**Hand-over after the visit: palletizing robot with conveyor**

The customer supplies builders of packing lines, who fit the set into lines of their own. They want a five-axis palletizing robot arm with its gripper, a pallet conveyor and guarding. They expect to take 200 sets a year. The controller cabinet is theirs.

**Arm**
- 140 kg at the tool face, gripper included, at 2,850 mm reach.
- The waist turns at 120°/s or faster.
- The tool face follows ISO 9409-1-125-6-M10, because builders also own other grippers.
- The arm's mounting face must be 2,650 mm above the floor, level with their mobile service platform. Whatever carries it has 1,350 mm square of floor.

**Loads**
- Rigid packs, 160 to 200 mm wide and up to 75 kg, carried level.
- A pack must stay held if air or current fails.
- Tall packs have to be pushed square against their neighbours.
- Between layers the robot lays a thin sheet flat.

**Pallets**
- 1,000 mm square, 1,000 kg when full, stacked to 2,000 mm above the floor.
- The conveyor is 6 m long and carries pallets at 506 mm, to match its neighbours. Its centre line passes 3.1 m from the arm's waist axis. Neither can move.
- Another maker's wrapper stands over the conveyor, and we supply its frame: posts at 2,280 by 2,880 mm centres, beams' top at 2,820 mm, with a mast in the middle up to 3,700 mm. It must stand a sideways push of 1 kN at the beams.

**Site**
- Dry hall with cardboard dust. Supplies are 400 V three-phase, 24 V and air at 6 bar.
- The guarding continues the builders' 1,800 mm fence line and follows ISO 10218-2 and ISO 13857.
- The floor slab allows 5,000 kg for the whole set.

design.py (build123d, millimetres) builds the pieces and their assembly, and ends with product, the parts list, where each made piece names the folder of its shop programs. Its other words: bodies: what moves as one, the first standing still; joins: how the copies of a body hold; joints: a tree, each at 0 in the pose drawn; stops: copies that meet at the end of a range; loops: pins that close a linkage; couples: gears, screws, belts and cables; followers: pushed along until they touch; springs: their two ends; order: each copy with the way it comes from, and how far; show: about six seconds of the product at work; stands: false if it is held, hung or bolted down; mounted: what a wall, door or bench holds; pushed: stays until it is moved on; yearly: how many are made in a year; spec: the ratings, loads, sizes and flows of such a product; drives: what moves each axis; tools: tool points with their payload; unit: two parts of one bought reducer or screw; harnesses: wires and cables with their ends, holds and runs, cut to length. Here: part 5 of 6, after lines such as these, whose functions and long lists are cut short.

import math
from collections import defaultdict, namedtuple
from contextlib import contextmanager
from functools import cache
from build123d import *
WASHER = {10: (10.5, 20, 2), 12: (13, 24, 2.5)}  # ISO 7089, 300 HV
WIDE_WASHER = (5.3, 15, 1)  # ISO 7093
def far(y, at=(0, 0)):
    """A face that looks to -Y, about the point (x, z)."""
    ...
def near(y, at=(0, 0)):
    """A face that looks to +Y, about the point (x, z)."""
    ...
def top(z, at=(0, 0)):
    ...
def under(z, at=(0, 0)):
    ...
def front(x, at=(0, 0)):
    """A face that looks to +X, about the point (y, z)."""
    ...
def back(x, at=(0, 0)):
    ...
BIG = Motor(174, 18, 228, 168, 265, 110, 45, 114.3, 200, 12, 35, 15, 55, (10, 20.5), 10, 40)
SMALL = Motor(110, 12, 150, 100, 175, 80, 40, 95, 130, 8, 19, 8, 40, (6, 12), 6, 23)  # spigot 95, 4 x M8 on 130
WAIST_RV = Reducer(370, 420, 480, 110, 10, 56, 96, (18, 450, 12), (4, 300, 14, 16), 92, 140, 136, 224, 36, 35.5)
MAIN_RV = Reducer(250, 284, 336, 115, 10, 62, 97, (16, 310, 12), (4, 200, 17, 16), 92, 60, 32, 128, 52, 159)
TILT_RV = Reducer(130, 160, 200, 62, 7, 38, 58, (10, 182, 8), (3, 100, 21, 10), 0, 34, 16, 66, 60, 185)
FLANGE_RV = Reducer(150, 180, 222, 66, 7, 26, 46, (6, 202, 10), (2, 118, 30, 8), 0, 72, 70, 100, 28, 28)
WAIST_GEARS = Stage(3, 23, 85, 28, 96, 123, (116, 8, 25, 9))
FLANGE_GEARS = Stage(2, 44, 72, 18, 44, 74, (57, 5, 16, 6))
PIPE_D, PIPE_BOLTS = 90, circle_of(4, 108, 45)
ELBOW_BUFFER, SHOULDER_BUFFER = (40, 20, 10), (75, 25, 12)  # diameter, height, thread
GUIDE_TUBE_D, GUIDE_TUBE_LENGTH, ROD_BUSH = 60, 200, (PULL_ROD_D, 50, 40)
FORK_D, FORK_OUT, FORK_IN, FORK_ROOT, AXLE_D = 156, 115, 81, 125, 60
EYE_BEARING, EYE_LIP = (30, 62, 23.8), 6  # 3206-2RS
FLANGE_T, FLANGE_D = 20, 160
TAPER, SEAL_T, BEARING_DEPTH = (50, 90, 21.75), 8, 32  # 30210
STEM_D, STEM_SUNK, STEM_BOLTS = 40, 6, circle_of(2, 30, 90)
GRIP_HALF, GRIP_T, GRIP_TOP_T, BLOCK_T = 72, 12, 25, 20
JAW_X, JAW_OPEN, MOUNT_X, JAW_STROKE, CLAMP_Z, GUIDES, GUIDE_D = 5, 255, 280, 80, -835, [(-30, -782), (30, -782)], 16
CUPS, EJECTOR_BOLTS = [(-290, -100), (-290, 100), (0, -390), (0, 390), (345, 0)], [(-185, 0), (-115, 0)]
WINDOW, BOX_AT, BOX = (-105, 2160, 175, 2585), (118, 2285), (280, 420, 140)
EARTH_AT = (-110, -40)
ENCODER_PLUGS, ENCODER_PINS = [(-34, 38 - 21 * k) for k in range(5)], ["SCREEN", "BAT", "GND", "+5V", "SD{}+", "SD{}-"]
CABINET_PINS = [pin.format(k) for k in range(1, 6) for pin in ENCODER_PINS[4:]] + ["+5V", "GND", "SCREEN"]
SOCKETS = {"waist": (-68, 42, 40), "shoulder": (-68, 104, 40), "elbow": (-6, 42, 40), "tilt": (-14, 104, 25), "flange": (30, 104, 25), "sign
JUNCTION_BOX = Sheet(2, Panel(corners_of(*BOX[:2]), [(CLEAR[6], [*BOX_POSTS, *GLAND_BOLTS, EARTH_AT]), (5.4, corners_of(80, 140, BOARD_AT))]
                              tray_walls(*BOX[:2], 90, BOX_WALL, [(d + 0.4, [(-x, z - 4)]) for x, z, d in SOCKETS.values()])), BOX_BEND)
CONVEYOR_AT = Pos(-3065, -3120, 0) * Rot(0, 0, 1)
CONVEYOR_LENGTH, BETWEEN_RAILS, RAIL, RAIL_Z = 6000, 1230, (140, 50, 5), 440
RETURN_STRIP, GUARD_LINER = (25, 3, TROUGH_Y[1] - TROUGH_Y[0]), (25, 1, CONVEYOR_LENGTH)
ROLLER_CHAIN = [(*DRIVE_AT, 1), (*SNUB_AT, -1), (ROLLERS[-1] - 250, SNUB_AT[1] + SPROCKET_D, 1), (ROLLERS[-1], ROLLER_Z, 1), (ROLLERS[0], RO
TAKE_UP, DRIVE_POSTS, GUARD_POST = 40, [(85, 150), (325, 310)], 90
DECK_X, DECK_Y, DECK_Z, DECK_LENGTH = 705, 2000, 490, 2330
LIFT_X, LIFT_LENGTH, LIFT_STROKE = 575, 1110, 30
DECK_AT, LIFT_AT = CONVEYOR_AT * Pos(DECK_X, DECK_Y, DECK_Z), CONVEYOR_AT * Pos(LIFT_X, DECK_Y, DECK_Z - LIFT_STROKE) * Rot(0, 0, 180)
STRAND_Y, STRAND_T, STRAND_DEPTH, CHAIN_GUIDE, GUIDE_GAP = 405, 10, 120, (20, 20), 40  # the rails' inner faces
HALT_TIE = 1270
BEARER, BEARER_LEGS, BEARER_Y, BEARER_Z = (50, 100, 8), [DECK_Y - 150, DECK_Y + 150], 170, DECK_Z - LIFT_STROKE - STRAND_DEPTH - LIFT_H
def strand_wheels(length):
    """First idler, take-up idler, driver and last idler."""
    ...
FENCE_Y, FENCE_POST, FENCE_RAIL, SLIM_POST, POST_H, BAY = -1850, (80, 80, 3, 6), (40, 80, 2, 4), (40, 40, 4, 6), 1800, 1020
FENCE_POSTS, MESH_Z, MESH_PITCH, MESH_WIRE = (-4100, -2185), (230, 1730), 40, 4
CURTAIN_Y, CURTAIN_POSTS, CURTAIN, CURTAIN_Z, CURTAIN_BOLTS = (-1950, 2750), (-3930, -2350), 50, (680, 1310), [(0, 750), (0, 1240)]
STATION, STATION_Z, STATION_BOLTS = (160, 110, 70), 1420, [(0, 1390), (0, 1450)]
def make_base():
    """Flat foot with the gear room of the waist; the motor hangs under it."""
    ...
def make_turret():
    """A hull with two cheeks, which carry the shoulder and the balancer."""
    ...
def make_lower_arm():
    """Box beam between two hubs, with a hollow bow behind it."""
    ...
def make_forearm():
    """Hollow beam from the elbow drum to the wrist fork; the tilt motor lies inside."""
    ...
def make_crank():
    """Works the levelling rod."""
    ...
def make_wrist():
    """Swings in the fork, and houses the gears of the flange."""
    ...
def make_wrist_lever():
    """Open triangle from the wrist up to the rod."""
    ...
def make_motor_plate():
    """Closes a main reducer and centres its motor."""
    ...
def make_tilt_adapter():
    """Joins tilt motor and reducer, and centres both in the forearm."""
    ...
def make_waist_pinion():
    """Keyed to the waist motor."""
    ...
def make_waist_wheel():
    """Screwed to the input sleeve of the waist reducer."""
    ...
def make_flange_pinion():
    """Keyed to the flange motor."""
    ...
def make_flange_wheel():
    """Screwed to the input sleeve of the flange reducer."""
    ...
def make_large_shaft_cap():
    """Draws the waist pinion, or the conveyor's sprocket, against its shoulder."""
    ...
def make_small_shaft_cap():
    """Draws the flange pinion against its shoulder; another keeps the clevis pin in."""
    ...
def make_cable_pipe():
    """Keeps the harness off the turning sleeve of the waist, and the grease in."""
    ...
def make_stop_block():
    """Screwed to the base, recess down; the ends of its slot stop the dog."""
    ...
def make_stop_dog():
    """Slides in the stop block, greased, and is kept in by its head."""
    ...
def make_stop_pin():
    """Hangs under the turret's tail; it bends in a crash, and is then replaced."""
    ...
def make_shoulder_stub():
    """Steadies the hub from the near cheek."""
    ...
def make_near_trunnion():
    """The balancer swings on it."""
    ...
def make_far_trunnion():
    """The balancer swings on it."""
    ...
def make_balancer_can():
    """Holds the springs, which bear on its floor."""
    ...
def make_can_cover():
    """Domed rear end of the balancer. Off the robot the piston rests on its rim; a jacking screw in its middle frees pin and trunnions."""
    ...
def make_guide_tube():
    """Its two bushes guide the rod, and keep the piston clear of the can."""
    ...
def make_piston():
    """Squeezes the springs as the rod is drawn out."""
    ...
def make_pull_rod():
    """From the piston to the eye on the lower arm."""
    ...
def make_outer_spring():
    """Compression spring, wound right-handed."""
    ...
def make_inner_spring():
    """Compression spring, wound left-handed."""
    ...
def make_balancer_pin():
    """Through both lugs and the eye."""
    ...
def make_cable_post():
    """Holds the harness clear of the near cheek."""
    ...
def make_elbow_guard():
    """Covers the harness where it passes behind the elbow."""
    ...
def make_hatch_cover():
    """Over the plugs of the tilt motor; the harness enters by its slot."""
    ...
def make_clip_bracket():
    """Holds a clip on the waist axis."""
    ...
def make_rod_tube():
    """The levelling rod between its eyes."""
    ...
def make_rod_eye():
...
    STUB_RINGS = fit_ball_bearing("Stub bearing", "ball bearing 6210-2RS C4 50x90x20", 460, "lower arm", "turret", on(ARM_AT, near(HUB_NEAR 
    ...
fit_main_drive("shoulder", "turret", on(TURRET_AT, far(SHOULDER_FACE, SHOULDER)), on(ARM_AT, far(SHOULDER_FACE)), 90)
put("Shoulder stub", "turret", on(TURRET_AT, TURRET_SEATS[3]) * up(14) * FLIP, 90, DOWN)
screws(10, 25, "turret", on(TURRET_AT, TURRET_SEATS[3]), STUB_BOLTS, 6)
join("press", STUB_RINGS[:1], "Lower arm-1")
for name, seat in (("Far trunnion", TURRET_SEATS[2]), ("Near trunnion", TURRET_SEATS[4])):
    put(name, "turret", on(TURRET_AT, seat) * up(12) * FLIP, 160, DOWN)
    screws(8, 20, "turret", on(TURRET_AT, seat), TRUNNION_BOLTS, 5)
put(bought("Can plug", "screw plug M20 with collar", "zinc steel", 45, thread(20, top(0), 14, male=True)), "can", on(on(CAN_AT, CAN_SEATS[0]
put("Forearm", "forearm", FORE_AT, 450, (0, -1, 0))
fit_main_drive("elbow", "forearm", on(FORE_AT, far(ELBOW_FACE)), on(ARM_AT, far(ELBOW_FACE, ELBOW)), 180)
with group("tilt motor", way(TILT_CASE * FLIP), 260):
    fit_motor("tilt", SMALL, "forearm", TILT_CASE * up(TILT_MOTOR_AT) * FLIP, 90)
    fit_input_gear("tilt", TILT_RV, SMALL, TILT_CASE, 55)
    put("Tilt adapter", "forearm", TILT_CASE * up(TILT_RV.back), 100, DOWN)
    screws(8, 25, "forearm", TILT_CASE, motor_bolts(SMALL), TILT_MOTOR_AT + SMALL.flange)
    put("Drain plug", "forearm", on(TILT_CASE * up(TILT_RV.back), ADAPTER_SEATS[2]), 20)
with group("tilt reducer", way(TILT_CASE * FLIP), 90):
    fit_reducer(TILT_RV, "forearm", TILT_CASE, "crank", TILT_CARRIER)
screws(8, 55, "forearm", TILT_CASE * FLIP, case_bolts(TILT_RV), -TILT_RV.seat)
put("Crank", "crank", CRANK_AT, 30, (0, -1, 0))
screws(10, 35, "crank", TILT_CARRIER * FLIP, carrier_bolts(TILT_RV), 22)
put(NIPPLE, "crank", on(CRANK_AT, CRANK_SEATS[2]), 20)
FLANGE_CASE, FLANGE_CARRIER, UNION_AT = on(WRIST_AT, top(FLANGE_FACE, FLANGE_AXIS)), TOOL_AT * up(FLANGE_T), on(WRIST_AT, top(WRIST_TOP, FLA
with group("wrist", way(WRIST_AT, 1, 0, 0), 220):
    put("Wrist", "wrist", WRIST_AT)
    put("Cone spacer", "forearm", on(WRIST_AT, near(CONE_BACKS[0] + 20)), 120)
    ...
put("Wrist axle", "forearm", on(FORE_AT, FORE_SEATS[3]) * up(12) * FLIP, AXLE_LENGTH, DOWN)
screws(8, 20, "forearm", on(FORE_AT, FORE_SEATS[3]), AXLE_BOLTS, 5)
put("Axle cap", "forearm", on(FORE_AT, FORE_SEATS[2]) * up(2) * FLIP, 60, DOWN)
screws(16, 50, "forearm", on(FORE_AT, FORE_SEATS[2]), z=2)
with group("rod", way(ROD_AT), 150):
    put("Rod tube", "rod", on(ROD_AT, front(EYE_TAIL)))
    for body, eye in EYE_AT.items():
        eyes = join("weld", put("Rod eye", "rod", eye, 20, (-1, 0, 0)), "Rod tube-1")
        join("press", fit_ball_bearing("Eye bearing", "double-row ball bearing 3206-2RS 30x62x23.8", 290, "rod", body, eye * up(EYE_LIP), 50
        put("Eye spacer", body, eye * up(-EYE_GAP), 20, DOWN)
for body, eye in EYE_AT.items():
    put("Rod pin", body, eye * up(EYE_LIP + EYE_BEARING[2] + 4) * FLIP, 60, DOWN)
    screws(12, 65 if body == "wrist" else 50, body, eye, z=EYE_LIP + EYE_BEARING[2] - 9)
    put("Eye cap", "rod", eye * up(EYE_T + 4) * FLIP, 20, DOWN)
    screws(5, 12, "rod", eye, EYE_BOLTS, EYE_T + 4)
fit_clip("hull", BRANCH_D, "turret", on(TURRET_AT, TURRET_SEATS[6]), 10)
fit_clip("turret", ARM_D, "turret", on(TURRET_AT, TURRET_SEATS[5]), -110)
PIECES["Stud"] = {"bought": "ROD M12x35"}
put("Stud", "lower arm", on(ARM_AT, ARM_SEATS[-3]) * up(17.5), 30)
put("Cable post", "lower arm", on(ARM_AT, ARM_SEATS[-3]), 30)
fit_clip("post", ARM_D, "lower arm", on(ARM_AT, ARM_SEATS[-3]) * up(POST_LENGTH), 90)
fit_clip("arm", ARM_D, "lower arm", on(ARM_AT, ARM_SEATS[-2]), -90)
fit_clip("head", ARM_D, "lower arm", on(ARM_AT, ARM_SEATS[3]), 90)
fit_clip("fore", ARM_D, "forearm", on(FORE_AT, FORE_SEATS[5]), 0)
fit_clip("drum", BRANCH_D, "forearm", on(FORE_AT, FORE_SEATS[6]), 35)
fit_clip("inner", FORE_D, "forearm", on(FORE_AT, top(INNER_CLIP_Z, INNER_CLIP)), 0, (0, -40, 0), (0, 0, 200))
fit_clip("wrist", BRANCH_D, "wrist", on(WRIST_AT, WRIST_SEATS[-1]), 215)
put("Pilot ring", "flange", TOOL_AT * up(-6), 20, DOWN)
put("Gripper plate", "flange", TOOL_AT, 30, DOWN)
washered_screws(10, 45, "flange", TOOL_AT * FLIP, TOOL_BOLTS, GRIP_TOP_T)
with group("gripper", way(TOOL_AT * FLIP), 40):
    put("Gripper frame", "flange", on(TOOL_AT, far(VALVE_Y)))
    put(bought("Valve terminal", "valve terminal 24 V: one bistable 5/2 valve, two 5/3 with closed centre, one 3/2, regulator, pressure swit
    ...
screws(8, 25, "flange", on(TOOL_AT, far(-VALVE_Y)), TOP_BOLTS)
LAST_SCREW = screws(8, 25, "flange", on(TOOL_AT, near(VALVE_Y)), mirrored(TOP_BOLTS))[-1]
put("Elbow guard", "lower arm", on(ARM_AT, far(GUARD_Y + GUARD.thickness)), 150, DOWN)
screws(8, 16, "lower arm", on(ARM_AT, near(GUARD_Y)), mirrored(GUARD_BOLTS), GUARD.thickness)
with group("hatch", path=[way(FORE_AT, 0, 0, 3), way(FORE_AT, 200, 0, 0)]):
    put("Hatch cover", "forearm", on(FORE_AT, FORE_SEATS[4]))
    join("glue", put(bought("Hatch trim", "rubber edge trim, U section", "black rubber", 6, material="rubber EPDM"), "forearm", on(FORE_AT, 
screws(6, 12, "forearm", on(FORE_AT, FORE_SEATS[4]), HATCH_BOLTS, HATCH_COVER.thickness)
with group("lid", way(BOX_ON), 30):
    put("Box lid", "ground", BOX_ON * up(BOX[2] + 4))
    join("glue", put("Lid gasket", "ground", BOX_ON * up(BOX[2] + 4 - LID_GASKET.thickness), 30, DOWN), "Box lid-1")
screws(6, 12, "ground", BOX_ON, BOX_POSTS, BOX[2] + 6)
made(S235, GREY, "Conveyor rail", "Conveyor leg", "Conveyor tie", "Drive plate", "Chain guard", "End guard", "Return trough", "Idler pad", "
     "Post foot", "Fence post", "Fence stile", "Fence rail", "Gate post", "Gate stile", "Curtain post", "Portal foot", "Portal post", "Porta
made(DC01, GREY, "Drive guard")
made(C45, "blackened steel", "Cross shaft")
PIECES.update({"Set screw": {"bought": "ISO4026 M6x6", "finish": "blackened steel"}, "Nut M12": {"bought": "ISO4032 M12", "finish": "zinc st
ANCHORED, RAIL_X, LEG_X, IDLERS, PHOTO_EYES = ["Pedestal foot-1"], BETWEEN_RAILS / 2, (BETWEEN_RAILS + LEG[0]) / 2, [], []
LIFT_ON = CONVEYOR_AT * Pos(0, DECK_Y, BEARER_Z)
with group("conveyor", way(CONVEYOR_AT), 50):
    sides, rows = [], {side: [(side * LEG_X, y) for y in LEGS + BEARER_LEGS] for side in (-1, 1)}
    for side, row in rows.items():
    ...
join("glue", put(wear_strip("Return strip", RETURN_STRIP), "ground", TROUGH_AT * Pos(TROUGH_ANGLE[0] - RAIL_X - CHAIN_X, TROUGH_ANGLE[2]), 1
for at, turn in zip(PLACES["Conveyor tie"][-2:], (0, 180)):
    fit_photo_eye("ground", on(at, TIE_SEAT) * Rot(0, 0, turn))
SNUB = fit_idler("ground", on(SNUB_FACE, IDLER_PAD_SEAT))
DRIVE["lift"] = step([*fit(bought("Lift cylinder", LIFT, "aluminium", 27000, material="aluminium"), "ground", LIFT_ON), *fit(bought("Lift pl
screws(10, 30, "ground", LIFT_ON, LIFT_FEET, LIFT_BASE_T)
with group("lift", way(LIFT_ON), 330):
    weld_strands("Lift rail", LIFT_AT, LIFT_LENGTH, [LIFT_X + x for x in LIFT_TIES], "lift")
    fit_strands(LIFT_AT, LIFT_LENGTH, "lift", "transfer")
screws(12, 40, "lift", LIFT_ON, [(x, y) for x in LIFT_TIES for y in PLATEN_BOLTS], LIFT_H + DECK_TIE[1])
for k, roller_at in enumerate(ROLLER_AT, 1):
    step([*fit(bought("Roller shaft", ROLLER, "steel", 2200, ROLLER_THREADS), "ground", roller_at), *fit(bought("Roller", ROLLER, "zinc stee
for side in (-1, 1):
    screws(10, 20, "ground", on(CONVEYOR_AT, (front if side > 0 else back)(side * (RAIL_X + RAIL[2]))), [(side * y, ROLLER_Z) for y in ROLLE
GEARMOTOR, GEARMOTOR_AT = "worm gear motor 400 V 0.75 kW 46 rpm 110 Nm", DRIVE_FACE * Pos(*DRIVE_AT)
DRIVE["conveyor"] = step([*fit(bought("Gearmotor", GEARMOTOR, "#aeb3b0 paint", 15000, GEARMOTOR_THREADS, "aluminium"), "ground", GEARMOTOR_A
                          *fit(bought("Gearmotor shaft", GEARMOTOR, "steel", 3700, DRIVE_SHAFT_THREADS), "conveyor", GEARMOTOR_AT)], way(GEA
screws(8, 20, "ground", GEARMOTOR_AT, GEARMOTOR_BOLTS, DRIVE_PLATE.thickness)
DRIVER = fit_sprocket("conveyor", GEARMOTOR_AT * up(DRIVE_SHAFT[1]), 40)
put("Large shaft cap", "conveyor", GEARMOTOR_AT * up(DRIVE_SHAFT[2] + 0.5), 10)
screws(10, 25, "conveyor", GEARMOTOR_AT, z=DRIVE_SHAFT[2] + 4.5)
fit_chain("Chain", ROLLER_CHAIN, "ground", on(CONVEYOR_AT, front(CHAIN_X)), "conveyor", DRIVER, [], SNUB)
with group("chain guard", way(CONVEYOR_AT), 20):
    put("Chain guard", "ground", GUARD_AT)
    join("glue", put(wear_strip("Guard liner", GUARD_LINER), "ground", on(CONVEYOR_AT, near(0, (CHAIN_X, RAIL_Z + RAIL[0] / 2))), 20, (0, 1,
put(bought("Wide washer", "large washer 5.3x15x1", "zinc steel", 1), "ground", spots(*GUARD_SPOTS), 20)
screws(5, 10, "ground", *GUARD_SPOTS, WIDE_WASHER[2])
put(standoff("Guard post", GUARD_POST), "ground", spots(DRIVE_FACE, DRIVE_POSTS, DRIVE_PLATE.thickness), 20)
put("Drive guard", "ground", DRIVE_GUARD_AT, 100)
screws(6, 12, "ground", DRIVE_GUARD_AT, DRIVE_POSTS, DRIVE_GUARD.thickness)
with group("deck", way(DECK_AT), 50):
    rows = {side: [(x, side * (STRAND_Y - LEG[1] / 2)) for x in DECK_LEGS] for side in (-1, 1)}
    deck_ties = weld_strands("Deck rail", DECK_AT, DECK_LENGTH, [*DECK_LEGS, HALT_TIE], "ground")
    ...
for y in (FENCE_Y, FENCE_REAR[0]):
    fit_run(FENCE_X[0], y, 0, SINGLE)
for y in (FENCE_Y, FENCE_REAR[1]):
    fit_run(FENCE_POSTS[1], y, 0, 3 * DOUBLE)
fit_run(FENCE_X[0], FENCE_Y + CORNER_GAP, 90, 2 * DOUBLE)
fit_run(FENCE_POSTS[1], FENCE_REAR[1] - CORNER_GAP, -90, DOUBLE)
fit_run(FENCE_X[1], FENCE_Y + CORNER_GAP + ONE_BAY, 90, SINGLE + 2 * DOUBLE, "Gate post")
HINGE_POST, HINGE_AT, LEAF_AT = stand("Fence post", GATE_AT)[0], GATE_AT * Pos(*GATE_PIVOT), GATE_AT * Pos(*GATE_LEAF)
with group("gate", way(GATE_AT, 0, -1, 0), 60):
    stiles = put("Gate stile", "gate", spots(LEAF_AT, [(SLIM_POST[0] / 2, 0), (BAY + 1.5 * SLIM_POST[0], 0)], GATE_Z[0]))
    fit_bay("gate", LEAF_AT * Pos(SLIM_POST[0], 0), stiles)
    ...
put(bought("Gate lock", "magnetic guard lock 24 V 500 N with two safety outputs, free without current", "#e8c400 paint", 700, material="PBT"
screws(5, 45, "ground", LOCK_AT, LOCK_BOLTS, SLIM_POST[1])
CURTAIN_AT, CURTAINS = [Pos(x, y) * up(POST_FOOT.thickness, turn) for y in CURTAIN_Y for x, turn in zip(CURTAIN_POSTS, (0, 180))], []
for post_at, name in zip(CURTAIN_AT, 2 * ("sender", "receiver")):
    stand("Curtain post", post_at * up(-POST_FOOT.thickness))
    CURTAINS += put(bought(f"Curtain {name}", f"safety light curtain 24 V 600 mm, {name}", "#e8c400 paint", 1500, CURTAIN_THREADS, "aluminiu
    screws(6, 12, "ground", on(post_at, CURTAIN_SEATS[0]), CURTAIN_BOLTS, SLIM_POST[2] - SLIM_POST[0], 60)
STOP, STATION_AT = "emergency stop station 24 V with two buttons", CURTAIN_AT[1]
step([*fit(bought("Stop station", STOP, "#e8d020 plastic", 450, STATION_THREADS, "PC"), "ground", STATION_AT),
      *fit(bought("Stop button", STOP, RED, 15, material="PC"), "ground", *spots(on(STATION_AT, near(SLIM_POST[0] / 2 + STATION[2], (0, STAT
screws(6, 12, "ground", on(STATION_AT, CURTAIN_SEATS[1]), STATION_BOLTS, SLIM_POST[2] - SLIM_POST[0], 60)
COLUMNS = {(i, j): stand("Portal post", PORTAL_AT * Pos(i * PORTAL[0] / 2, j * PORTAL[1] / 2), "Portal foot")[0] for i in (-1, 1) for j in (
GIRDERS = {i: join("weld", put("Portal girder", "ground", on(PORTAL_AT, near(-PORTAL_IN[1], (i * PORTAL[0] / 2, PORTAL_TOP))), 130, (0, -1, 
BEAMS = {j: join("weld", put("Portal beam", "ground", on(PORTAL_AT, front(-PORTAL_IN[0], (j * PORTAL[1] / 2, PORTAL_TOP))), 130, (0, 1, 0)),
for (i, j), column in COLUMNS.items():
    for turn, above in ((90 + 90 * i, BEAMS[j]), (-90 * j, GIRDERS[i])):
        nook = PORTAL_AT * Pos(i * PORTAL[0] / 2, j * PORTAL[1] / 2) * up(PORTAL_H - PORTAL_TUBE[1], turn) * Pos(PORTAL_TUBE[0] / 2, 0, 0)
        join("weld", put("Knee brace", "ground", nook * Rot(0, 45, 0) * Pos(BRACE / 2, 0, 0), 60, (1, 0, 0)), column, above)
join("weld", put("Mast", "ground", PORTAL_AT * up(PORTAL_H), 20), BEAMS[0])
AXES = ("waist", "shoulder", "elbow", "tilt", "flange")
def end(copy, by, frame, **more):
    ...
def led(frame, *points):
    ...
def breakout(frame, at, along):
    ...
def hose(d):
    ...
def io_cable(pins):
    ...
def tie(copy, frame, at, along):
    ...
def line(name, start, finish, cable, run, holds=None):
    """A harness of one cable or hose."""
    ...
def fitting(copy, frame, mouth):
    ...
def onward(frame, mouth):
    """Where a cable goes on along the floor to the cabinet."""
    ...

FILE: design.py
ARM_ENDS = {
    "earth": end(EARTH_SCREW, "ring M6", BOX_ON * Pos(*EARTH_AT, JUNCTION_BOX.thickness) * Plane((0, 0, 0), (0, 0, 1), (0, -1, 0)).location),
    "signal": end("Junction box-1", "M23 17", SOCKET_AT["signal"] * up(20), drawn="Signal socket-1"),
    "air": end("Air socket-1", "fitting", SOCKET_AT["air"] * up(20)),
    "board": {"board": "Encoder board-1", "ref": "J6"},
    "union air": end("Union body-1", "fitting", on(UNION_AT, UNION_PORTS[0])),
    "union io": end("Union body-1", "M12 4", on(UNION_AT, UNION_PORTS[1]))}
ARM_CABLES = [{**hose(8), "from": "air", "to": "union air"}, {**io_cable((13, 14, 15)), "from": "signal", "to": "union io"}]
for number, axis in enumerate(AXES, 1):
    motor, size, across, amps = (BIG, 4, 14, 18) if number <= 3 else (SMALL, 0.75, 10, 5)
    power, encoder = (on(MOTOR_AT[axis], socket) for socket in motor_sockets(motor))
    ARM_ENDS |= {f"{axis} power": end(DRIVE[axis][2], f"M{motor.socket} 6", power), f"{axis} encoder": end(DRIVE[axis][3], "M17 7", encoder),
                 f"{axis} socket": end("Junction box-1", f"M{motor.socket} 6", SOCKET_AT[axis] * up(20), drawn=f"{axis.capitalize()} socket-1", keyed="coded inserts"),
                 f"board {number}": {"board": "Encoder board-1", "ref": f"J{number}", "keyed": "numbered, and cut to reach only its own header"}}
    ARM_CABLES += [
        {"kind": f"4x{size}+2x0.5 screened robot cable", "d": across, "from": f"{axis} socket", "to": f"{axis} power", "cores": [
            [net.format(number), str(k + 1), str(k + 1), colour, load]
            for k, (net, colour, load) in enumerate((("U{}", "brown", amps), ("V{}", "black", amps), ("PE", "green-yellow", 0), ("BK{}+", "red 0.5 mm2", 1.2), ("BK{}-", "white 0.5 mm2", 1.2), ("W{}", "grey", amps)))]},
        {"kind": "3x0.14+2x0.5 screened twisted robot cable", "d": 5.7, "from": f"board {number}", "to": f"{axis} encoder", "cores": [
            [net.format(number), str(k + 1), str(k + 1), colour, 0.1] for k, (net, colour) in enumerate(zip(ENCODER_PINS, ("screen", "orange", "black 0.5 mm2", "red 0.5 mm2", "green", "yellow")))]}]
ARM_CABLES.append({"kind": "6x2x0.25 screened twisted-pair cable", "d": 8, "from": "board", "to": "signal", "cores": [
    [net, str(k), str(16 if colour == "screen" else k), colour, 0.5 if k > 10 else 0.02] for k, (net, colour) in enumerate(zip(CABINET_PINS, ["green", "yellow"] * 5 + ["red", "black", "screen"]), 1)]})

HARNESSES = [{
    "name": "Arm", "after": LAST_SCREW, "ends": ARM_ENDS, "cables": ARM_CABLES,
    "holds": {**CLIPS, "encoders": breakout(BOX_ON, (35, 72, 110), (0.5, -0.85, 0)), "waist": breakout(BASE_AT, (-5, 150, -270), (1, 0, 0))},
    "wires": [["PE", "waist socket.3", "earth.1", "4 mm2 green-yellow"]],
    "runs": [
        *[["box", length, f"{axis} socket"] for axis, length in zip(AXES, (375, 370, 455, 370, 380))],
        ["waist socket", 165, "earth"],
        ["box", 385, *led(BOX_ON, (-15, 40, 90)), "air"],
        ["box", 170, *led(BOX_ON, (-25, 108, 90)), "encoders"],
        *[["encoders", length, f"board {k}"] for k, length in enumerate((110, 120, 135, 155, 175), 1)],
        ["encoders", 285, *led(BOX_ON, (75, -60, 120)), "signal"],
        ["board", 230, *led(BOX_ON, (100, -70, 90)), "signal"],
        ["box", 390, "waist"],
        *[["waist", 275, f"waist {plug}"] for plug in ("power", "encoder")],
        {"via": ["box", 1560, [-230, 185, 2300], [-200, 190, 1400], [-100, 95, 1280], "bar", 1490, "floor"], "cover": "braid"},
        {"via": ["floor", 440, *led(TURRET_AT, (-5, -90, 335), (0, -250, 330)), "hull"], "cover": "braid"},
        ["hull", 335, *led(TURRET_AT, (170, -412, 362)), "shoulder power"],
        ["hull", 355, *led(TURRET_AT, (170, -470, 410)), "shoulder encoder"],
        {"via": ["floor", 530, *led(TURRET_AT, (40, 80, 335), (150, 265, 365)), "turret", 830, *led(TURRET_AT, (260, 450, 700)), "post", 430, "arm", 430, *led(ARM_AT, (-120, 135, 920), (-200, 90, 965)), "head",
                 790, *led(FORE_AT, (-235, 20, 210), (-60, -50, 310)), "fore"], "cover": "sleeve"},
        {"via": ["fore", 325, *led(FORE_AT, (240, -45, 263)), "drum"], "cover": "braid"},
        ["drum", 520, *led(FORE_AT, (30, -270, 262), (-80, -495, 210)), "elbow power"],
        ["drum", 595, *led(FORE_AT, (40, -280, 262), (-50, -545, 210)), "elbow encoder"],
        {"via": ["fore", 605, *led(FORE_AT, (440, 0, 275), (530, 3, 250), (590, 15, 125)), "inner", 845, *led(FORE_AT, (1000, 50, 90), (1280, 60, 172)), "wrist"], "cover": "sleeve"},
        ["inner", 450, *led(FORE_AT, (755, -20, 135), (620, -65, 200)), "tilt power"],
        ["inner", 410, *led(FORE_AT, (735, 0, 135), (620, -30, 190)), "tilt encoder"],
        ["wrist", 260, *led(WRIST_AT, (260, 55, -42)), "flange power"],
        ["wrist", 275, *led(WRIST_AT, (240, 60, -5)), "flange encoder"],
        ["wrist", 320, *led(WRIST_AT, (260, 95, -100), (330, 50, -106)), "union air"],
        ["wrist", 320, *led(WRIST_AT, (290, 80, -80), (350, 40, -76)), "union io"]]}]

VALVES, FAR_FRAME, EJECTOR_AT = "Valve terminal-1", "Gripper frame-1", SPIDER_ON * up(GRIP_T)
HARNESSES += [
    line("Valve cable", end("Union stem-1", "lead", on(TOOL_AT, under(FLANGE_T - STEM_SUNK, (5.5, 0)))), end(VALVES, "M12 4", on(TOOL_AT, VALVE_SOCKET)), io_cable((1, 3, 4)), [265, *led(TOOL_AT, (-30, 15, -65), (-68, 78, -95))]),
    line("Tank hose", end("Union stem-1", "lead", on(TOOL_AT, under(FLANGE_T - STEM_SUNK, (-4.5, 0)))), fitting("Air tank-1", TOOL_AT, TANK_MOUTHS[1]), hose(8),
         [585, *led(TOOL_AT, (-5, 10, -130), (0, 85, -215)), "tie", 200, *led(TOOL_AT, (60, 150, -625))], tie(FAR_FRAME, TOOL_AT, (50, VALVE_Y + 4.2, -540), DOWN)),
    line("Valve hose", fitting("Air tank-1", TOOL_AT, TANK_MOUTHS[0]), fitting(VALVES, TOOL_AT, VALVE_INLET), hose(8), [410, *led(TOOL_AT, (125, 150, -590))]),
    line("Ejector hose", fitting(VALVES, TOOL_AT, VALVE_VACUUM), fitting("Ejector-1", EJECTOR_AT, EJECTOR_INLET), hose(6), [780, *led(TOOL_AT, (-280, 130, -290), (-450, 110, -530))])]
for k in (0, 1):
    outlets = [fitting(VALVES, TOOL_AT, outlet) for outlet in VALVE_OUTLETS[k::2]]
    HARNESSES += [
        line(f"Swing hose {k + 1}", outlets[0], fitting("Swing cylinder-1", SWING_AT, SWING_PORTS[k]), hose(6), [315 + 20 * k, *led(TOOL_AT, (20 + 130 * k, 195, -240))]),
        line(f"Pusher hose {k + 1}", outlets[1], fitting("Pusher-1", TOOL_AT, PUSHER_PORTS[k]), hose(6), [330 + 35 * k, *led(TOOL_AT, (35 + 110 * k, 185, -290))]),
        line(f"Clamp hose {k + 1}", outlets[2], fitting("Clamp cylinder-1", TOOL_AT, CLAMP_PORTS[k]), hose(6), [485, *led(TOOL_AT, (90 + 30 * k, 175, -320)), "tie", 260 + 30 * k, *led(TOOL_AT, (310 + 70 * k, 120, -790))],
             tie(FAR_FRAME, TOOL_AT, (254 + 17 * k, VALVE_Y + 3.2, -630 - 20 * k), DOWN))]
SWITCH_CABLE = {"kind": "4x0.25 robot cable", "d": 4.5, "amps": 0.1}
SWITCHES = [("Swing cylinder", on(SWING_AT, SWING_PORTS[2]), [300, *led(TOOL_AT, (235, 125, -250))], None), ("Pusher", on(TOOL_AT, PUSHER_PORTS[2]), [295, *led(TOOL_AT, (210, 125, -390))], None),
            ("Clamp cylinder", on(TOOL_AT, CLAMP_PORTS[2]), [380, *led(TOOL_AT, (290, 110, -350)), "tie", 345, *led(TOOL_AT, (360, 125, -780))], tie(FAR_FRAME, TOOL_AT, (328, VALVE_Y + 2.5, -535), DOWN)),
            ("Ejector", on(EJECTOR_AT, EJECTOR_SWITCH), [710, *led(TOOL_AT, (-260, 150, -330), (-425, 125, -545))], None)]
HARNESSES += [line(f"{name} switch lead", end(VALVES, "M8 4", on(TOOL_AT, socket), keyed="numbered"), end(f"{name}-1", "lead", at), SWITCH_CABLE, run, holds) for socket, (name, at, run, holds) in zip(VALVE_INPUTS, SWITCHES)]
CUP_RUNS = [*[([165, *led(SPIDER_ON, (-265, 65 * side, 70))], None) for side in (-1, 1)],
            *[([300, *led(SPIDER_ON, (-110, 130 * side, 30)), "tie", 185, *led(SPIDER_ON, (0, 365 * side, 65))], tie("Spider-1", SPIDER_ON, (0, 250 * side, GRIP_T + 3.2), (0, 1, 0))) for side in (-1, 1)],
            ([470, *led(SPIDER_ON, (-90, -85, 30), (90, -60, 25)), "tie", 140, *led(SPIDER_ON, (322, 0, 60))], tie("Spider-1", SPIDER_ON, (258, 0, GRIP_T + 3.2), (1, 0, 0)))]
HARNESSES += [line(f"Cup hose {k}", fitting("Ejector-1", EJECTOR_AT, port), fitting(f"Suction cup-{k}", SPIDER_ON, top(24, cup)), hose(6), *run) for k, (port, cup, run) in enumerate(zip(EJECTOR_PORTS, CUPS, CUP_RUNS), 1)]

# Conveyor, deck and transfer each take 400 V 2 A and earth from a motor breaker and contactor; the lift takes 24 V and air.
# Light curtains, gate lock and stop station go to the safety relay. It cuts the servo amplifiers, the three contactors and the lift's valve, whose check valves then hold it where it is.
#.
SENSOR_CABLE, MOTOR_CABLE = {"kind": "5x0.34 cable", "d": 6, "amps": 0.3}, {"kind": "4x1.5 robot cable", "d": 9, "amps": 2}
EYE_RUNS = [([550], far(480, (0, 2.3))), ([550], near(CONVEYOR_LENGTH - 480, (0, 2.3))),
            ([770, *led(CONVEYOR_AT, (-300, DECK_Y, 330), (-310, DECK_Y - 60, 150))], front(-760, (DECK_Y - 75, 2.3))), ([600], near(DECK_Y - 280, (DECK_X + HALT_TIE + 190, 2.3)))]
CURTAIN_RUNS = [(-1, 455, near(-300, (-60, -4))), (1, 455, far(300, (-60, -4))), (1, 555, front(-200, (250, -4))), (-1, 570, back(200, (-300, -4)))]
HARNESSES += [
    line("Conveyor cable", end("Gearmotor-1", "lead", on(GEARMOTOR_AT, GEARMOTOR_GLAND)), onward(CONVEYOR_AT, front(-1020, (330, 8))), MOTOR_CABLE, [585, *led(CONVEYOR_AT, (-810, 300, 110))]),
    line("Transfer cable", end(DRIVE["transfer"][0], "lead", on(MOTOR_AT["transfer"], GEARMOTOR_GLAND)), onward(CONVEYOR_AT, front(-760, (DECK_Y + 700, 4.5))), MOTOR_CABLE, [740]),
    line("Deck cable", end(DRIVE["deck"][0], "lead", on(MOTOR_AT["deck"], GEARMOTOR_GLAND)), onward(DECK_AT, back(DECK_LENGTH + 200, (-490, 4.5 - DECK_Z))), MOTOR_CABLE, [660]),
    *[line(name, end("Lift cylinder-1", by, on(LIFT_ON, port)), onward(LIFT_ON, front(-760, (port.origin.Y, cable["d"] / 2 - BEARER_Z))), cable, [length])
      for name, by, length, port, cable in zip(("Lift hose", "Lift cable"), ("fitting", "M12 8"), (625, 595), LIFT_PORTS, (hose(10), {**SENSOR_CABLE, "kind": "8x0.25 cable"}))],
    *[line(f"Photo-eye cable {k}", end(copy, "M8 4", on(at, PHOTO_EYE_PORT)), onward(CONVEYOR_AT, floor), SWITCH_CABLE, run) for k, ((copy, at), (run, floor)) in enumerate(zip(PHOTO_EYES, EYE_RUNS), 1)],
    line("Gate cable", end("Gate lock-1", "M12 5", on(LOCK_AT, LOCK_PORT)), onward(PLACES["Gate post"][0], near(-350, (120, -7))), SENSOR_CABLE, [195, "upper tie", 425, "lower tie", 590],
         {name: tie("Mesh-21", PLACES["Gate post"][0], (FENCE_POST[0] / 2 + MESH_PITCH, -3.2, z), DOWN)["tie"] for name, z in (("upper tie", 790), ("lower tie", 370))}),
    *[line(f"Curtain cable {k}", end(copy, "M12 5", on(at, under(CURTAIN_Z[0], (45, 0)))), onward(at, floor), SENSOR_CABLE,
           [375, "tie", length, *led(at, (30, 70 * side, 70))], tie(f"Curtain post-{k}", at, (23.2, 0, 270), DOWN)) for k, ((side, length, floor), copy, at) in enumerate(zip(CURTAIN_RUNS, CURTAINS, CURTAIN_AT), 1)],
    line("Stop cable", end("Stop station-1", "M12 5", on(STATION_AT, under(STATION_Z - STATION[1] / 2, (-40, 40)))), onward(STATION_AT, far(300, (-100, -4))), SENSOR_CABLE,
         [1035, *led(STATION_AT, (-40, 25, 800)), "tie", 485, *led(STATION_AT, (-40, 70, 70))], tie("Curtain post-2", STATION_AT, (-23.2, 0, 300), DOWN))]
CABINET_LINES = {axis: (ARM_ENDS[f"{axis} socket"]["by"], {"kind": cable["kind"], "d": cable["d"], "amps": cable["cores"][0][4]}) for axis, cable in zip(AXES, ARM_CABLES[2::2])}
CABINET_LINES |= {"signal": ("M23 17", {"kind": "7x2x0.25+2x1 screened twisted-pair cable", "d": 11, "amps": 0.5}), "air": ("fitting", hose(8))}
for k, (name, length) in enumerate({"waist": 2215, "elbow": 2240, "air": 2360, "shoulder": 2230, "tilt": 2280, "flange": 2310, "signal": 2340}.items()):
    x, (plug, cable) = -680 - 35 * k, CABINET_LINES[name]
    HARNESSES.append(line(f"Cabinet {name} line", end(f"{name.capitalize()} socket-1", plug, SOCKET_AT[name] * up(-24) * FLIP, keyed="coded inserts"), onward(Location(), far(560, (x, cable["d"] / 2))), cable,
                          [length, point(SOCKET_AT[name], 0, 0, -1200), [x + 60, 330, 160]]))

if __name__ == "__main__":
    assembly = Compound(children=[
        *[at * make_base() for at in PLACES["Base"]],  # Base
        *[at * make_turret() for at in PLACES["Turret"]],  # Turret
        *[at * make_lower_arm() for at in PLACES["Lower arm"]],  # Lower arm
        *[at * make_balancer_can() for at in PLACES["Balancer can"]],  # Balancer can
        *[at * make_crank() for at in PLACES["Crank"]],  # Crank
        *[at * make_forearm() for at in PLACES["Forearm"]],  # Forearm
        *[at * make_wrist() for at in PLACES["Wrist"]],  # Wrist
        *[at * make_wrist_lever() for at in PLACES["Wrist lever"]],  # Wrist lever
        *[at * make_motor_plate() for at in PLACES["Motor plate"]],  # Motor plate
        *[at * make_tilt_adapter() for at in PLACES["Tilt adapter"]],  # Tilt adapter
        *[at * make_can_cover() for at in PLACES["Can cover"]],  # Can cover
        *[at * make_cable_post() for at in PLACES["Cable post"]],  # Cable post
        *[at * make_eye_cap() for at in PLACES["Eye cap"]],  # Eye cap
        *[at * make_spider() for at in PLACES["Spider"]],  # Spider
        *[at * make_spider_ear() for at in PLACES["Spider ear"]],  # Spider ear
        *[at * make_gripper_plate() for at in PLACES["Gripper plate"]],  # Gripper plate
        *[at * make_pilot_ring() for at in PLACES["Pilot ring"]],  # Pilot ring
        *[at * make_gripper_frame() for at in PLACES["Gripper frame"]],  # Gripper frame
        *[at * make_fixed_jaw() for at in PLACES["Fixed jaw"]],  # Fixed jaw
        *[at * make_clamp_mount() for at in PLACES["Clamp mount"]],  # Clamp mount
        *[at * make_moving_jaw() for at in PLACES["Moving jaw"]],  # Moving jaw
        *[at * make_push_plate() for at in PLACES["Push plate"]],  # Push plate
        *[at * make_upper_web() for at in PLACES["Upper web"]],  # Upper web
        *[at * make_lower_web() for at in PLACES["Lower web"]],  # Lower web
        *[at * make_waist_pinion() for at in PLACES["Waist pinion"]],  # Waist pinion
        *[at * make_waist_wheel() for at in PLACES["Waist wheel"]],  # Waist wheel
        *[at * make_flange_pinion() for at in PLACES["Flange pinion"]],  # Flange pinion
        *[at * make_flange_wheel() for at in PLACES["Flange wheel"]],  # Flange wheel
        *[at * make_large_shaft_cap() for at in PLACES["Large shaft cap"]],  # Large shaft cap
        *[at * make_small_shaft_cap() for at in PLACES["Small shaft cap"]],  # Small shaft cap
        *[at * make_cable_pipe() for at in PLACES["Cable pipe"]],  # Cable pipe
        *[at * make_piston() for at in PLACES["Piston"]],  # Piston
        *[at * make_eye_spacer() for at in PLACES["Eye spacer"]],  # Eye spacer
        *[at * make_axle_cap() for at in PLACES["Axle cap"]],  # Axle cap
        *[at * make_cone_spacer() for at in PLACES["Cone spacer"]],  # Cone spacer
        *[at * make_clevis_pin() for at in PLACES["Clevis pin"]],  # Clevis pin
        *[at * make_guide_tube() for at in PLACES["Guide tube"]],  # Guide tube
        *[at * make_stop_block() for at in PLACES["Stop block"]],  # Stop block
        *[at * make_stop_dog() for at in PLACES["Stop dog"]],  # Stop dog
        *[at * make_stop_pin() for at in PLACES["Stop pin"]],  # Stop pin
        *[at * make_tool_flange() for at in PLACES["Tool flange"]],  # Tool flange
        *[at * make_shoulder_stub() for at in PLACES["Shoulder stub"]],  # Shoulder stub
        *[at * make_near_trunnion() for at in PLACES["Near trunnion"]],  # Near trunnion
        *[at * make_far_trunnion() for at in PLACES["Far trunnion"]],  # Far trunnion
        *[at * make_balancer_pin() for at in PLACES["Balancer pin"]],  # Balancer pin
        *[at * make_rod_pin() for at in PLACES["Rod pin"]],  # Rod pin
        *[at * make_wrist_axle() for at in PLACES["Wrist axle"]],  # Wrist axle
        *[at * make_pull_rod() for at in PLACES["Pull rod"]],  # Pull rod
        *[at * make_guide_rod() for at in PLACES["Guide rod"]],  # Guide rod
        *[at * make_spider_shaft() for at in PLACES["Spider shaft"]],  # Spider shaft
        *[at * make_outer_spring() for at in PLACES["Outer spring"]],  # Outer spring
        *[at * make_inner_spring() for at in PLACES["Inner spring"]],  # Inner spring
        *[at * make_elbow_guard() for at in PLACES["Elbow guard"]],  # Elbow guard
        *[at * make_hatch_cover() for at in PLACES["Hatch cover"]],  # Hatch cover
        *[at * make_junction_box() for at in PLACES["Junction box"]],  # Junction box
        *[at * make_box_lid() for at in PLACES["Box lid"]],  # Box lid
        *[at * make_warning_strip() for at in PLACES["Warning strip"]],  # Warning strip
        *[at * make_clip_bracket() for at in PLACES["Clip bracket"]],  # Clip bracket
        *[at * make_rod_tube() for at in PLACES["Rod tube"]],  # Rod tube
        *[at * make_rod_eye() for at in PLACES["Rod eye"]],  # Rod eye
        *[at * make_pedestal_foot() for at in PLACES["Pedestal foot"]],  # Pedestal foot
        *[at * make_pedestal_top() for at in PLACES["Pedestal top"]],  # Pedestal top
        *[at * make_pedestal_rib() for at in PLACES["Pedestal rib"]],  # Pedestal rib
        *[at * make_clip_bar() for at in PLACES["Clip bar"]],  # Clip bar
        *[at * make_front_shell() for at in PLACES["Front shell"]],  # Front shell
        *[at * make_rear_shell() for at in PLACES["Rear shell"]],  # Rear shell
        *[at * make_spider_bush() for at in PLACES["Spider bush"]],  # Spider bush

        *[at * make_jaw_pad() for at in PLACES["Jaw pad"]],  # Jaw pad
        *[at * make_lid_gasket() for at in PLACES["Lid gasket"]],  # Lid gasket
        *[at * make_encoder_board() for at in PLACES["Encoder board"]],  # Encoder board
        *[at * make_grease_nipple() for at in PLACES["Grease nipple"]],  # Grease nipple
        *[at * make_set_screw(10) for at in PLACES["Drain plug"]],  # Drain plug
        *[at * make_dowel(10, 20) for at in PLACES["Dowel 10x20"]],  # Dowel 10x20
        *[at * make_dowel(16, 50) for at in PLACES["Dowel 16x50"]],  # Dowel 16x50
        *[at * make_diamond_pin(16, 50, 4) for at in PLACES["Diamond pin"]],  # Diamond pin
        *[at * make_clip(36) for at in PLACES["Clip 36"]],  # Clip 36
        *[at * make_screw(8, 12) for at in PLACES["Screw M8x12"]],  # Screw M8x12
        *[at * make_screw(6, 12) for at in PLACES["Screw M6x12"]],  # Screw M6x12
        *[at * make_board_post() for at in PLACES["Board post"]],  # Board post
        *[at * make_bulkhead(SOCKETS["waist"][2]) for at in PLACES["Waist socket"]],  # Waist socket
        *[at * make_lock_nut(40) for at in PLACES["Lock nut M40"]],  # Lock nut M40
        *[at * make_bulkhead(SOCKETS["shoulder"][2]) for at in PLACES["Shoulder socket"]],  # Shoulder socket
        *[at * make_bulkhead(SOCKETS["elbow"][2]) for at in PLACES["Elbow socket"]],  # Elbow socket
        *[at * make_bulkhead(SOCKETS["tilt"][2]) for at in PLACES["Tilt socket"]],  # Tilt socket
        *[at * make_lock_nut(25) for at in PLACES["Lock nut M25"]],  # Lock nut M25
        *[at * make_bulkhead(SOCKETS["flange"][2]) for at in PLACES["Flange socket"]],  # Flange socket
        *[at * make_bulkhead(SOCKETS["signal"][2]) for at in PLACES["Signal socket"]],  # Signal socket
        *[at * make_bulkhead(SOCKETS["air"][2]) for at in PLACES["Air socket"]],  # Air socket
        *[at * make_lock_nut(16) for at in PLACES["Lock nut M16"]],  # Lock nut M16
        *[at * make_standoff(BOX[2] + 2) for at in PLACES["Box post"]],  # Box post
        *[at * make_screw(3, 8) for at in PLACES["Screw M3x8"]],  # Screw M3x8
        *[at * make_gland_plate() for at in PLACES["Gland plate"]],  # Gland plate
        *[at * make_screw(6, 25) for at in PLACES["Screw M6x25"]],  # Screw M6x25
        *[at * make_screw(16, 110) for at in PLACES["Screw M16x110"]],  # Screw M16x110
        *[at * make_seal(PIPE_D, 110, 12) for at in PLACES["Pipe seal"]],  # Pipe seal
        *[at * make_reducer_case(WAIST_RV) for at in PLACES["Waist reducer case"]],  # Waist reducer case
        *[at * make_reducer_bearing(WAIST_RV) for at in PLACES["Waist reducer bearing"]],  # Waist reducer bearing
        *[at * make_reducer_seal(WAIST_RV) for at in PLACES["Waist reducer seal"]],  # Waist reducer seal
        *[at * make_reducer_carrier(WAIST_RV) for at in PLACES["Waist reducer carrier"]],  # Waist reducer carrier
        *[at * make_reducer_disc(WAIST_RV) for at in PLACES["Waist reducer disc"]],  # Waist reducer disc
        *[at * make_reducer_crankshaft(WAIST_RV) for at in PLACES["Waist reducer crankshaft"]],  # Waist reducer crankshaft
        *[at * make_reducer_sleeve(WAIST_RV, WAIST_GEARS) for at in PLACES["Waist reducer sleeve"]],  # Waist reducer sleeve
        *[at * make_o_ring(423) for at in PLACES["O-ring 423"]],  # O-ring 423
        *[at * make_o_ring(343) for at in PLACES["O-ring 343"]],  # O-ring 343
        *[at * make_screw(8, 25) for at in PLACES["Screw M8x25"]],  # Screw M8x25
        *[at * make_screw(16, 70) for at in PLACES["Screw M16x70"]],  # Screw M16x70
        *[at * make_screw(12, 90) for at in PLACES["Screw M12x90"]],  # Screw M12x90
        *[at * make_o_ring(93) for at in PLACES["O-ring 93"]],  # O-ring 93
        *[at * make_screw(6, 16) for at in PLACES["Screw M6x16"]],  # Screw M6x16
        *[at * make_motor_stator(BIG) for at in PLACES["Main motor stator"]],  # Main motor stator
        *[at * make_motor_rotor(BIG) for at in PLACES["Main motor rotor"]],  # Main motor rotor
        *[at * make_motor_case(BIG) for at in PLACES["Main motor case"]],  # Main motor case
        *[at * make_motor_encoder(BIG) for at in PLACES["Main motor encoder"]],  # Main motor encoder
        *[at * make_motor_brake(BIG) for at in PLACES["Main motor brake"]],  # Main motor brake
        *[at * make_o_ring(117.3) for at in PLACES["O-ring 117.3"]],  # O-ring 117.3
        *[at * make_screw(10, 25) for at in PLACES["Screw M10x25"]],  # Screw M10x25
        *[at * make_screw(12, 35) for at in PLACES["Screw M12x35"]],  # Screw M12x35
        *[at * make_screw(8, 20) for at in PLACES["Screw M8x20"]],  # Screw M8x20
        *[at * make_screw(20, 70) for at in PLACES["Screw M20x70"]],  # Screw M20x70
        *[at * make_buffer(*SHOULDER_BUFFER) for at in PLACES["Shoulder buffer"]],  # Shoulder buffer
        *[at * make_outer_ring(50, 90, 20) for at in PLACES["Stub bearing outer ring"]],  # Stub bearing outer ring
        *[at * make_inner_ring(50, 90, 20) for at in PLACES["Stub bearing inner ring"]],  # Stub bearing inner ring
        *[at * make_buffer(*ELBOW_BUFFER) for at in PLACES["Buffer"]],  # Buffer
        *[at * make_bush(*ROD_BUSH) for at in PLACES["Rod bush"]],  # Rod bush
        *[at * make_trunnion_bush() for at in PLACES["Trunnion bush"]],  # Trunnion bush
        *[at * make_screw(20, 50) for at in PLACES["Screw M20x50"]],  # Screw M20x50
        *[at * make_screw(6, 20) for at in PLACES["Screw M6x20"]],  # Screw M6x20
        *[at * make_rod_end() for at in PLACES["Rod end"]],  # Rod end
        *[at * make_rod_end_ring() for at in PLACES["Rod end ring"]],  # Rod end ring
        *[at * make_reducer_case(MAIN_RV) for at in PLACES["Main reducer case"]],  # Main reducer case
        *[at * make_reducer_bearing(MAIN_RV) for at in PLACES["Main reducer bearing"]],  # Main reducer bearing
        *[at * make_reducer_seal(MAIN_RV) for at in PLACES["Main reducer seal"]],  # Main reducer seal
        *[at * make_reducer_carrier(MAIN_RV) for at in PLACES["Main reducer carrier"]],  # Main reducer carrier
        *[at * make_reducer_disc(MAIN_RV) for at in PLACES["Main reducer disc"]],  # Main reducer disc
        *[at * make_reducer_crankshaft(MAIN_RV) for at in PLACES["Main reducer crankshaft"]],  # Main reducer crankshaft
        *[at * make_o_ring(287) for at in PLACES["O-ring 287"]],  # O-ring 287
        *[at * make_o_ring(233) for at in PLACES["O-ring 233"]],  # O-ring 233
        *[at * make_washer(*WASHER[12]) for at in PLACES["Washer M12"]],  # Washer M12
        *[at * make_screw(12, 120) for at in PLACES["Screw M12x120"]],  # Screw M12x120
        *[at * make_reducer_input(MAIN_RV, BIG, MAIN_MOTOR_AT) for at in PLACES["Main reducer input gear"]],  # Main reducer input gear
        *[at * make_screw(10, 100) for at in PLACES["Screw M10x100"]],  # Screw M10x100
        *[at * make_can_plug() for at in PLACES["Can plug"]],  # Can plug
        *[at * make_motor_stator(SMALL) for at in PLACES["Wrist motor stator"]],  # Wrist motor stator
        *[at * make_motor_rotor(SMALL) for at in PLACES["Wrist motor rotor"]],  # Wrist motor rotor
        *[at * make_motor_case(SMALL) for at in PLACES["Wrist motor case"]],  # Wrist motor case
        *[at * make_motor_encoder(SMALL) for at in PLACES["Wrist motor encoder"]],  # Wrist motor encoder
        *[at * make_motor_brake(SMALL) for at in PLACES["Wrist motor brake"]],  # Wrist motor brake
        *[at * make_o_ring(98) for at in PLACES["O-ring 98"]],  # O-ring 98
        *[at * make_reducer_input(TILT_RV, SMALL, TILT_MOTOR_AT) for at in PLACES["Tilt reducer input gear"]],  # Tilt reducer input gear
        *[at * make_screw(6, 55) for at in PLACES["Screw M6x55"]],  # Screw M6x55
        *[at * make_reducer_case(TILT_RV) for at in PLACES["Tilt reducer case"]],  # Tilt reducer case
        *[at * make_reducer_bearing(TILT_RV) for at in PLACES["Tilt reducer bearing"]],  # Tilt reducer bearing
        *[at * make_reducer_seal(TILT_RV) for at in PLACES["Tilt reducer seal"]],  # Tilt reducer seal
        *[at * make_reducer_carrier(TILT_RV) for at in PLACES["Tilt reducer carrier"]],  # Tilt reducer carrier
        *[at * make_reducer_disc(TILT_RV) for at in PLACES["Tilt reducer disc"]],  # Tilt reducer disc
        *[at * make_reducer_crankshaft(TILT_RV) for at in PLACES["Tilt reducer crankshaft"]],  # Tilt reducer crankshaft
        *[at * make_o_ring(163) for at in PLACES["O-ring 163"]],  # O-ring 163
        *[at * make_o_ring(53) for at in PLACES["O-ring 53"]],  # O-ring 53
        *[at * make_screw(8, 55) for at in PLACES["Screw M8x55"]],  # Screw M8x55
        *[at * make_screw(10, 35) for at in PLACES["Screw M10x35"]],  # Screw M10x35
        *[at * make_taper_cup() for at in PLACES["Wrist bearing cup"]],  # Wrist bearing cup
        *[at * make_taper_cone() for at in PLACES["Wrist bearing cone"]],  # Wrist bearing cone
        *[at * make_seal(AXLE_D, TAPER[1], SEAL_T) for at in PLACES["Wrist seal"]],  # Wrist seal
        *[at * make_reducer_case(FLANGE_RV) for at in PLACES["Flange reducer case"]],  # Flange reducer case
        *[at * make_reducer_bearing(FLANGE_RV) for at in PLACES["Flange reducer bearing"]],  # Flange reducer bearing
        *[at * make_reducer_seal(FLANGE_RV) for at in PLACES["Flange reducer seal"]],  # Flange reducer seal
        *[at * make_reducer_carrier(FLANGE_RV) for at in PLACES["Flange reducer carrier"]],  # Flange reducer carrier
        *[at * make_reducer_disc(FLANGE_RV) for at in PLACES["Flange reducer disc"]],  # Flange reducer disc
        *[at * make_reducer_crankshaft(FLANGE_RV) for at in PLACES["Flange reducer crankshaft"]],  # Flange reducer crankshaft
        *[at * make_reducer_sleeve(FLANGE_RV, FLANGE_GEARS) for at in PLACES["Flange reducer sleeve"]],  # Flange reducer sleeve
        *[at * make_o_ring(183) for at in PLACES["O-ring 183"]],  # O-ring 183
        *[at * make_o_ring(83) for at in PLACES["O-ring 83"]],  # O-ring 83
        *[at * make_screw(5, 16) for at in PLACES["Screw M5x16"]],  # Screw M5x16
        *[at * make_screw(10, 50) for at in PLACES["Screw M10x50"]],  # Screw M10x50
        *[at * make_union_body() for at in PLACES["Union body"]],  # Union body
        *[at * make_union_stem() for at in PLACES["Union stem"]],  # Union stem
        *[at * make_o_ring(59) for at in PLACES["O-ring 59"]],  # O-ring 59
        *[at * make_o_ring(36.5) for at in PLACES["O-ring 36.5"]],  # O-ring 36.5
        *[at * make_screw(5, 12) for at in PLACES["Screw M5x12"]],  # Screw M5x12
        *[at * make_screw(4, 12) for at in PLACES["Screw M4x12"]],  # Screw M4x12
        *[at * make_screw(12, 55) for at in PLACES["Screw M12x55"]],  # Screw M12x55
        *[at * make_screw(16, 50) for at in PLACES["Screw M16x50"]],  # Screw M16x50
        *[at * make_outer_ring(*EYE_BEARING) for at in PLACES["Eye bearing outer ring"]],  # Eye bearing outer ring
        *[at * make_inner_ring(*EYE_BEARING) for at in PLACES["Eye bearing inner ring"]],  # Eye bearing inner ring
        *[at * make_screw(12, 50) for at in PLACES["Screw M12x50"]],  # Screw M12x50
        *[at * make_screw(12, 65) for at in PLACES["Screw M12x65"]],  # Screw M12x65
        *[at * make_clip(20) for at in PLACES["Clip 20"]],  # Clip 20
        *[at * make_clip(30) for at in PLACES["Clip 30"]],  # Clip 30
        *[at * make_stud() for at in PLACES["Stud"]],  # Stud
        *[at * make_clip(24) for at in PLACES["Clip 24"]],  # Clip 24
        *[at * make_washer(*WASHER[10]) for at in PLACES["Washer M10"]],  # Washer M10
        *[at * make_screw(10, 45) for at in PLACES["Screw M10x45"]],  # Screw M10x45
        *[at * make_valve_terminal() for at in PLACES["Valve terminal"]],  # Valve terminal
        *[at * make_air_tank() for at in PLACES["Air tank"]],  # Air tank
        *[at * make_pusher() for at in PLACES["Pusher"]],  # Pusher
        *[at * make_pusher_rods() for at in PLACES["Pusher rod"]],  # Pusher rod
        *[at * make_clamp_cylinder() for at in PLACES["Clamp cylinder"]],  # Clamp cylinder
        *[at * make_clamp_rod() for at in PLACES["Clamp cylinder rod"]],  # Clamp cylinder rod
        *[at * make_screw(10, 180) for at in PLACES["Screw M10x180"]],  # Screw M10x180
        *[at * make_bush(GUIDE_D, GUIDE_D + 2, BLOCK_T) for at in PLACES["Jaw bush"]],  # Jaw bush
        *[at * make_screw(12, 25) for at in PLACES["Screw M12x25"]],  # Screw M12x25
        *[at * make_suction_cup() for at in PLACES["Suction cup"]],  # Suction cup
        *[at * make_ejector() for at in PLACES["Ejector"]],  # Ejector
        *[at * make_screw(6, 40) for at in PLACES["Screw M6x40"]],  # Screw M6x40
        *[at * make_swing_cylinder() for at in PLACES["Swing cylinder"]],  # Swing cylinder
        *[at * make_swing_rod() for at in PLACES["Swing cylinder rod"]],  # Swing cylinder rod
        *[at * make_bush(20, 23, GRIP_T) for at in PLACES["Swing bush"]],  # Swing bush
        *[at * make_screw(8, 16) for at in PLACES["Screw M8x16"]],  # Screw M8x16
        *[at * make_hatch_trim() for at in PLACES["Hatch trim"]],  # Hatch trim
        *[at * make_conveyor_rail() for at in PLACES["Conveyor rail"]],  # Conveyor rail
        *[at * make_conveyor_leg() for at in PLACES["Conveyor leg"]],  # Conveyor leg
        *[at * make_conveyor_tie() for at in PLACES["Conveyor tie"]],  # Conveyor tie
        *[at * make_drive_plate() for at in PLACES["Drive plate"]],  # Drive plate
        *[at * make_chain_guard() for at in PLACES["Chain guard"]],  # Chain guard
        *[at * make_end_guard() for at in PLACES["End guard"]],  # End guard
        *[at * make_return_trough() for at in PLACES["Return trough"]],  # Return trough
        *[at * make_idler_pad() for at in PLACES["Idler pad"]],  # Idler pad
        *[at * make_lift_bearer() for at in PLACES["Lift bearer"]],  # Lift bearer
        *[at * make_deck_rail() for at in PLACES["Deck rail"]],  # Deck rail
        *[at * make_lift_rail() for at in PLACES["Lift rail"]],  # Lift rail
        *[at * make_deck_tie() for at in PLACES["Deck tie"]],  # Deck tie
        *[at * make_post_foot() for at in PLACES["Post foot"]],  # Post foot
        *[at * make_fence_post() for at in PLACES["Fence post"]],  # Fence post
        *[at * make_fence_stile() for at in PLACES["Fence stile"]],  # Fence stile
        *[at * make_fence_rail() for at in PLACES["Fence rail"]],  # Fence rail
        *[at * make_gate_post() for at in PLACES["Gate post"]],  # Gate post
        *[at * make_gate_stile() for at in PLACES["Gate stile"]],  # Gate stile
        *[at * make_curtain_post() for at in PLACES["Curtain post"]],  # Curtain post
        *[at * make_portal_foot() for at in PLACES["Portal foot"]],  # Portal foot
        *[at * make_portal_post() for at in PLACES["Portal post"]],  # Portal post
        *[at * make_portal_beam() for at in PLACES["Portal beam"]],  # Portal beam
        *[at * make_portal_girder() for at in PLACES["Portal girder"]],  # Portal girder
        *[at * make_knee_brace() for at in PLACES["Knee brace"]],  # Knee brace
        *[at * make_mast() for at in PLACES["Mast"]],  # Mast
        *[at * make_drive_guard() for at in PLACES["Drive guard"]],  # Drive guard
        *[at * make_cross_shaft() for at in PLACES["Cross shaft"]],  # Cross shaft
        *[at * make_set_screw(6) for at in PLACES["Set screw"]],  # Set screw
        *[at * make_nut() for at in PLACES["Nut M12"]],  # Nut M12
        *[at * make_tube_insert() for at in PLACES["Tube insert"]],  # Tube insert
        *[at * make_levelling_foot() for at in PLACES["Levelling foot"]],  # Levelling foot
        *[at * make_strip(*RETURN_STRIP) for at in PLACES["Return strip"]],  # Return strip
        *[at * make_photo_eye() for at in PLACES["Photo-eye"]],  # Photo-eye
        *[at * make_screw(5, 10) for at in PLACES["Screw M5x10"]],  # Screw M5x10
        *[at * make_idler_stud(9) for at in PLACES["Idler stud"]],  # Idler stud
        *[at * make_idler() for at in PLACES["Idler sprocket"]],  # Idler sprocket
        *[at * make_lift_cylinder() for at in PLACES["Lift cylinder"]],  # Lift cylinder
        *[at * make_lift_platen() for at in PLACES["Lift platen"]],  # Lift platen
        *[at * make_screw(10, 30) for at in PLACES["Screw M10x30"]],  # Screw M10x30
        *[at * make_strip(*CHAIN_GUIDE, 1030) for at in PLACES["Chain guide 1030"]],  # Chain guide 1030
        *[at * make_key() for at in PLACES["Key"]],  # Key
        *[at * make_sprocket() for at in PLACES["Sprocket"]],  # Sprocket
        *[at * make_flange_unit() for at in PLACES["Flange unit"]],  # Flange unit
        *[at * make_flange_unit_ring() for at in PLACES["Flange unit ring"]],  # Flange unit ring
        *[at * make_chain_motor() for at in PLACES["Chain motor"]],  # Chain motor
        *[at * make_chain_motor_hub() for at in PLACES["Chain motor hub"]],  # Chain motor hub
        *[at * make_idler_stud(26) for at in PLACES["Take-up stud"]],  # Take-up stud
        *[at * make_idler() for at in PLACES["Take-up sprocket"]],  # Take-up sprocket
        *[at * make_chain(strand_wheels(LIFT_LENGTH)) for at in PLACES["Transfer chain"]],  # Transfer chain
        *[at * make_screw(12, 40) for at in PLACES["Screw M12x40"]],  # Screw M12x40
        *[at * make_roller_shaft() for at in PLACES["Roller shaft"]],  # Roller shaft
        *[at * make_roller() for at in PLACES["Roller"]],  # Roller
        *[at * make_screw(10, 20) for at in PLACES["Screw M10x20"]],  # Screw M10x20
        *[at * make_gearmotor() for at in PLACES["Gearmotor"]],  # Gearmotor
        *[at * make_gearmotor_shaft() for at in PLACES["Gearmotor shaft"]],  # Gearmotor shaft
        *[at * make_chain(ROLLER_CHAIN) for at in PLACES["Chain"]],  # Chain
        *[at * make_strip(*GUARD_LINER) for at in PLACES["Guard liner"]],  # Guard liner
        *[at * make_washer(*WIDE_WASHER) for at in PLACES["Wide washer"]],  # Wide washer
        *[at * make_standoff(GUARD_POST) for at in PLACES["Guard post"]],  # Guard post
        *[at * make_strip(*CHAIN_GUIDE, 2250) for at in PLACES["Chain guide 2250"]],  # Chain guide 2250
        *[at * make_chain(strand_wheels(DECK_LENGTH)) for at in PLACES["Deck chain"]],  # Deck chain
        *[at * make_mesh() for at in PLACES["Mesh"]],  # Mesh
        *[at * make_hinge_pin() for at in PLACES["Hinge pin"]],  # Hinge pin
        *[at * make_hinge_knuckle() for at in PLACES["Hinge knuckle"]],  # Hinge knuckle
        *[at * make_gate_handle() for at in PLACES["Gate handle"]],  # Gate handle
        *[at * make_gate_lock() for at in PLACES["Gate lock"]],  # Gate lock
        *[at * make_screw(5, 45) for at in PLACES["Screw M5x45"]],  # Screw M5x45
        *[at * make_light_curtain() for at in PLACES["Curtain sender"]],  # Curtain sender
        *[at * make_light_curtain() for at in PLACES["Curtain receiver"]],  # Curtain receiver
        *[at * make_stop_station() for at in PLACES["Stop station"]],  # Stop station
        *[at * make_stop_button() for at in PLACES["Stop button"]],  # Stop button
    ])


def joint(name, fixed, moving, frame, axis, limits=None, kind="hinge", **more):
    return {"name": name, "type": kind, "on": fixed, "moves": moving, "at": point(frame), "axis": way(frame, *axis), **({"range": limits} if limits else {}), **more}


def pin(first, second, frame):
    return {"between": [first, second], "at": point(frame), "axis": way(frame, 0, 1, 0)}


def level(seconds, waist, shoulder, elbow, tip=0, **more):
    """A move that leaves the flange level, or tipped outward."""
    return {"move": {"waist": waist, "shoulder": shoulder, "elbow": elbow, "tilt": shoulder + elbow - tip, **more}, "seconds": seconds}


FORWARD, LEFT, RIGHT, UPWARD = (1, 0, 0), (0, 1, 0), (0, -1, 0), (0, 0, 1)
product = {
    "name": "Five-axis palletizing robot with roller conveyor",
    "yearly": 200,

    "pieces": PIECES,
    "bodies": dict(BODIES),
    "joins": JOINS,
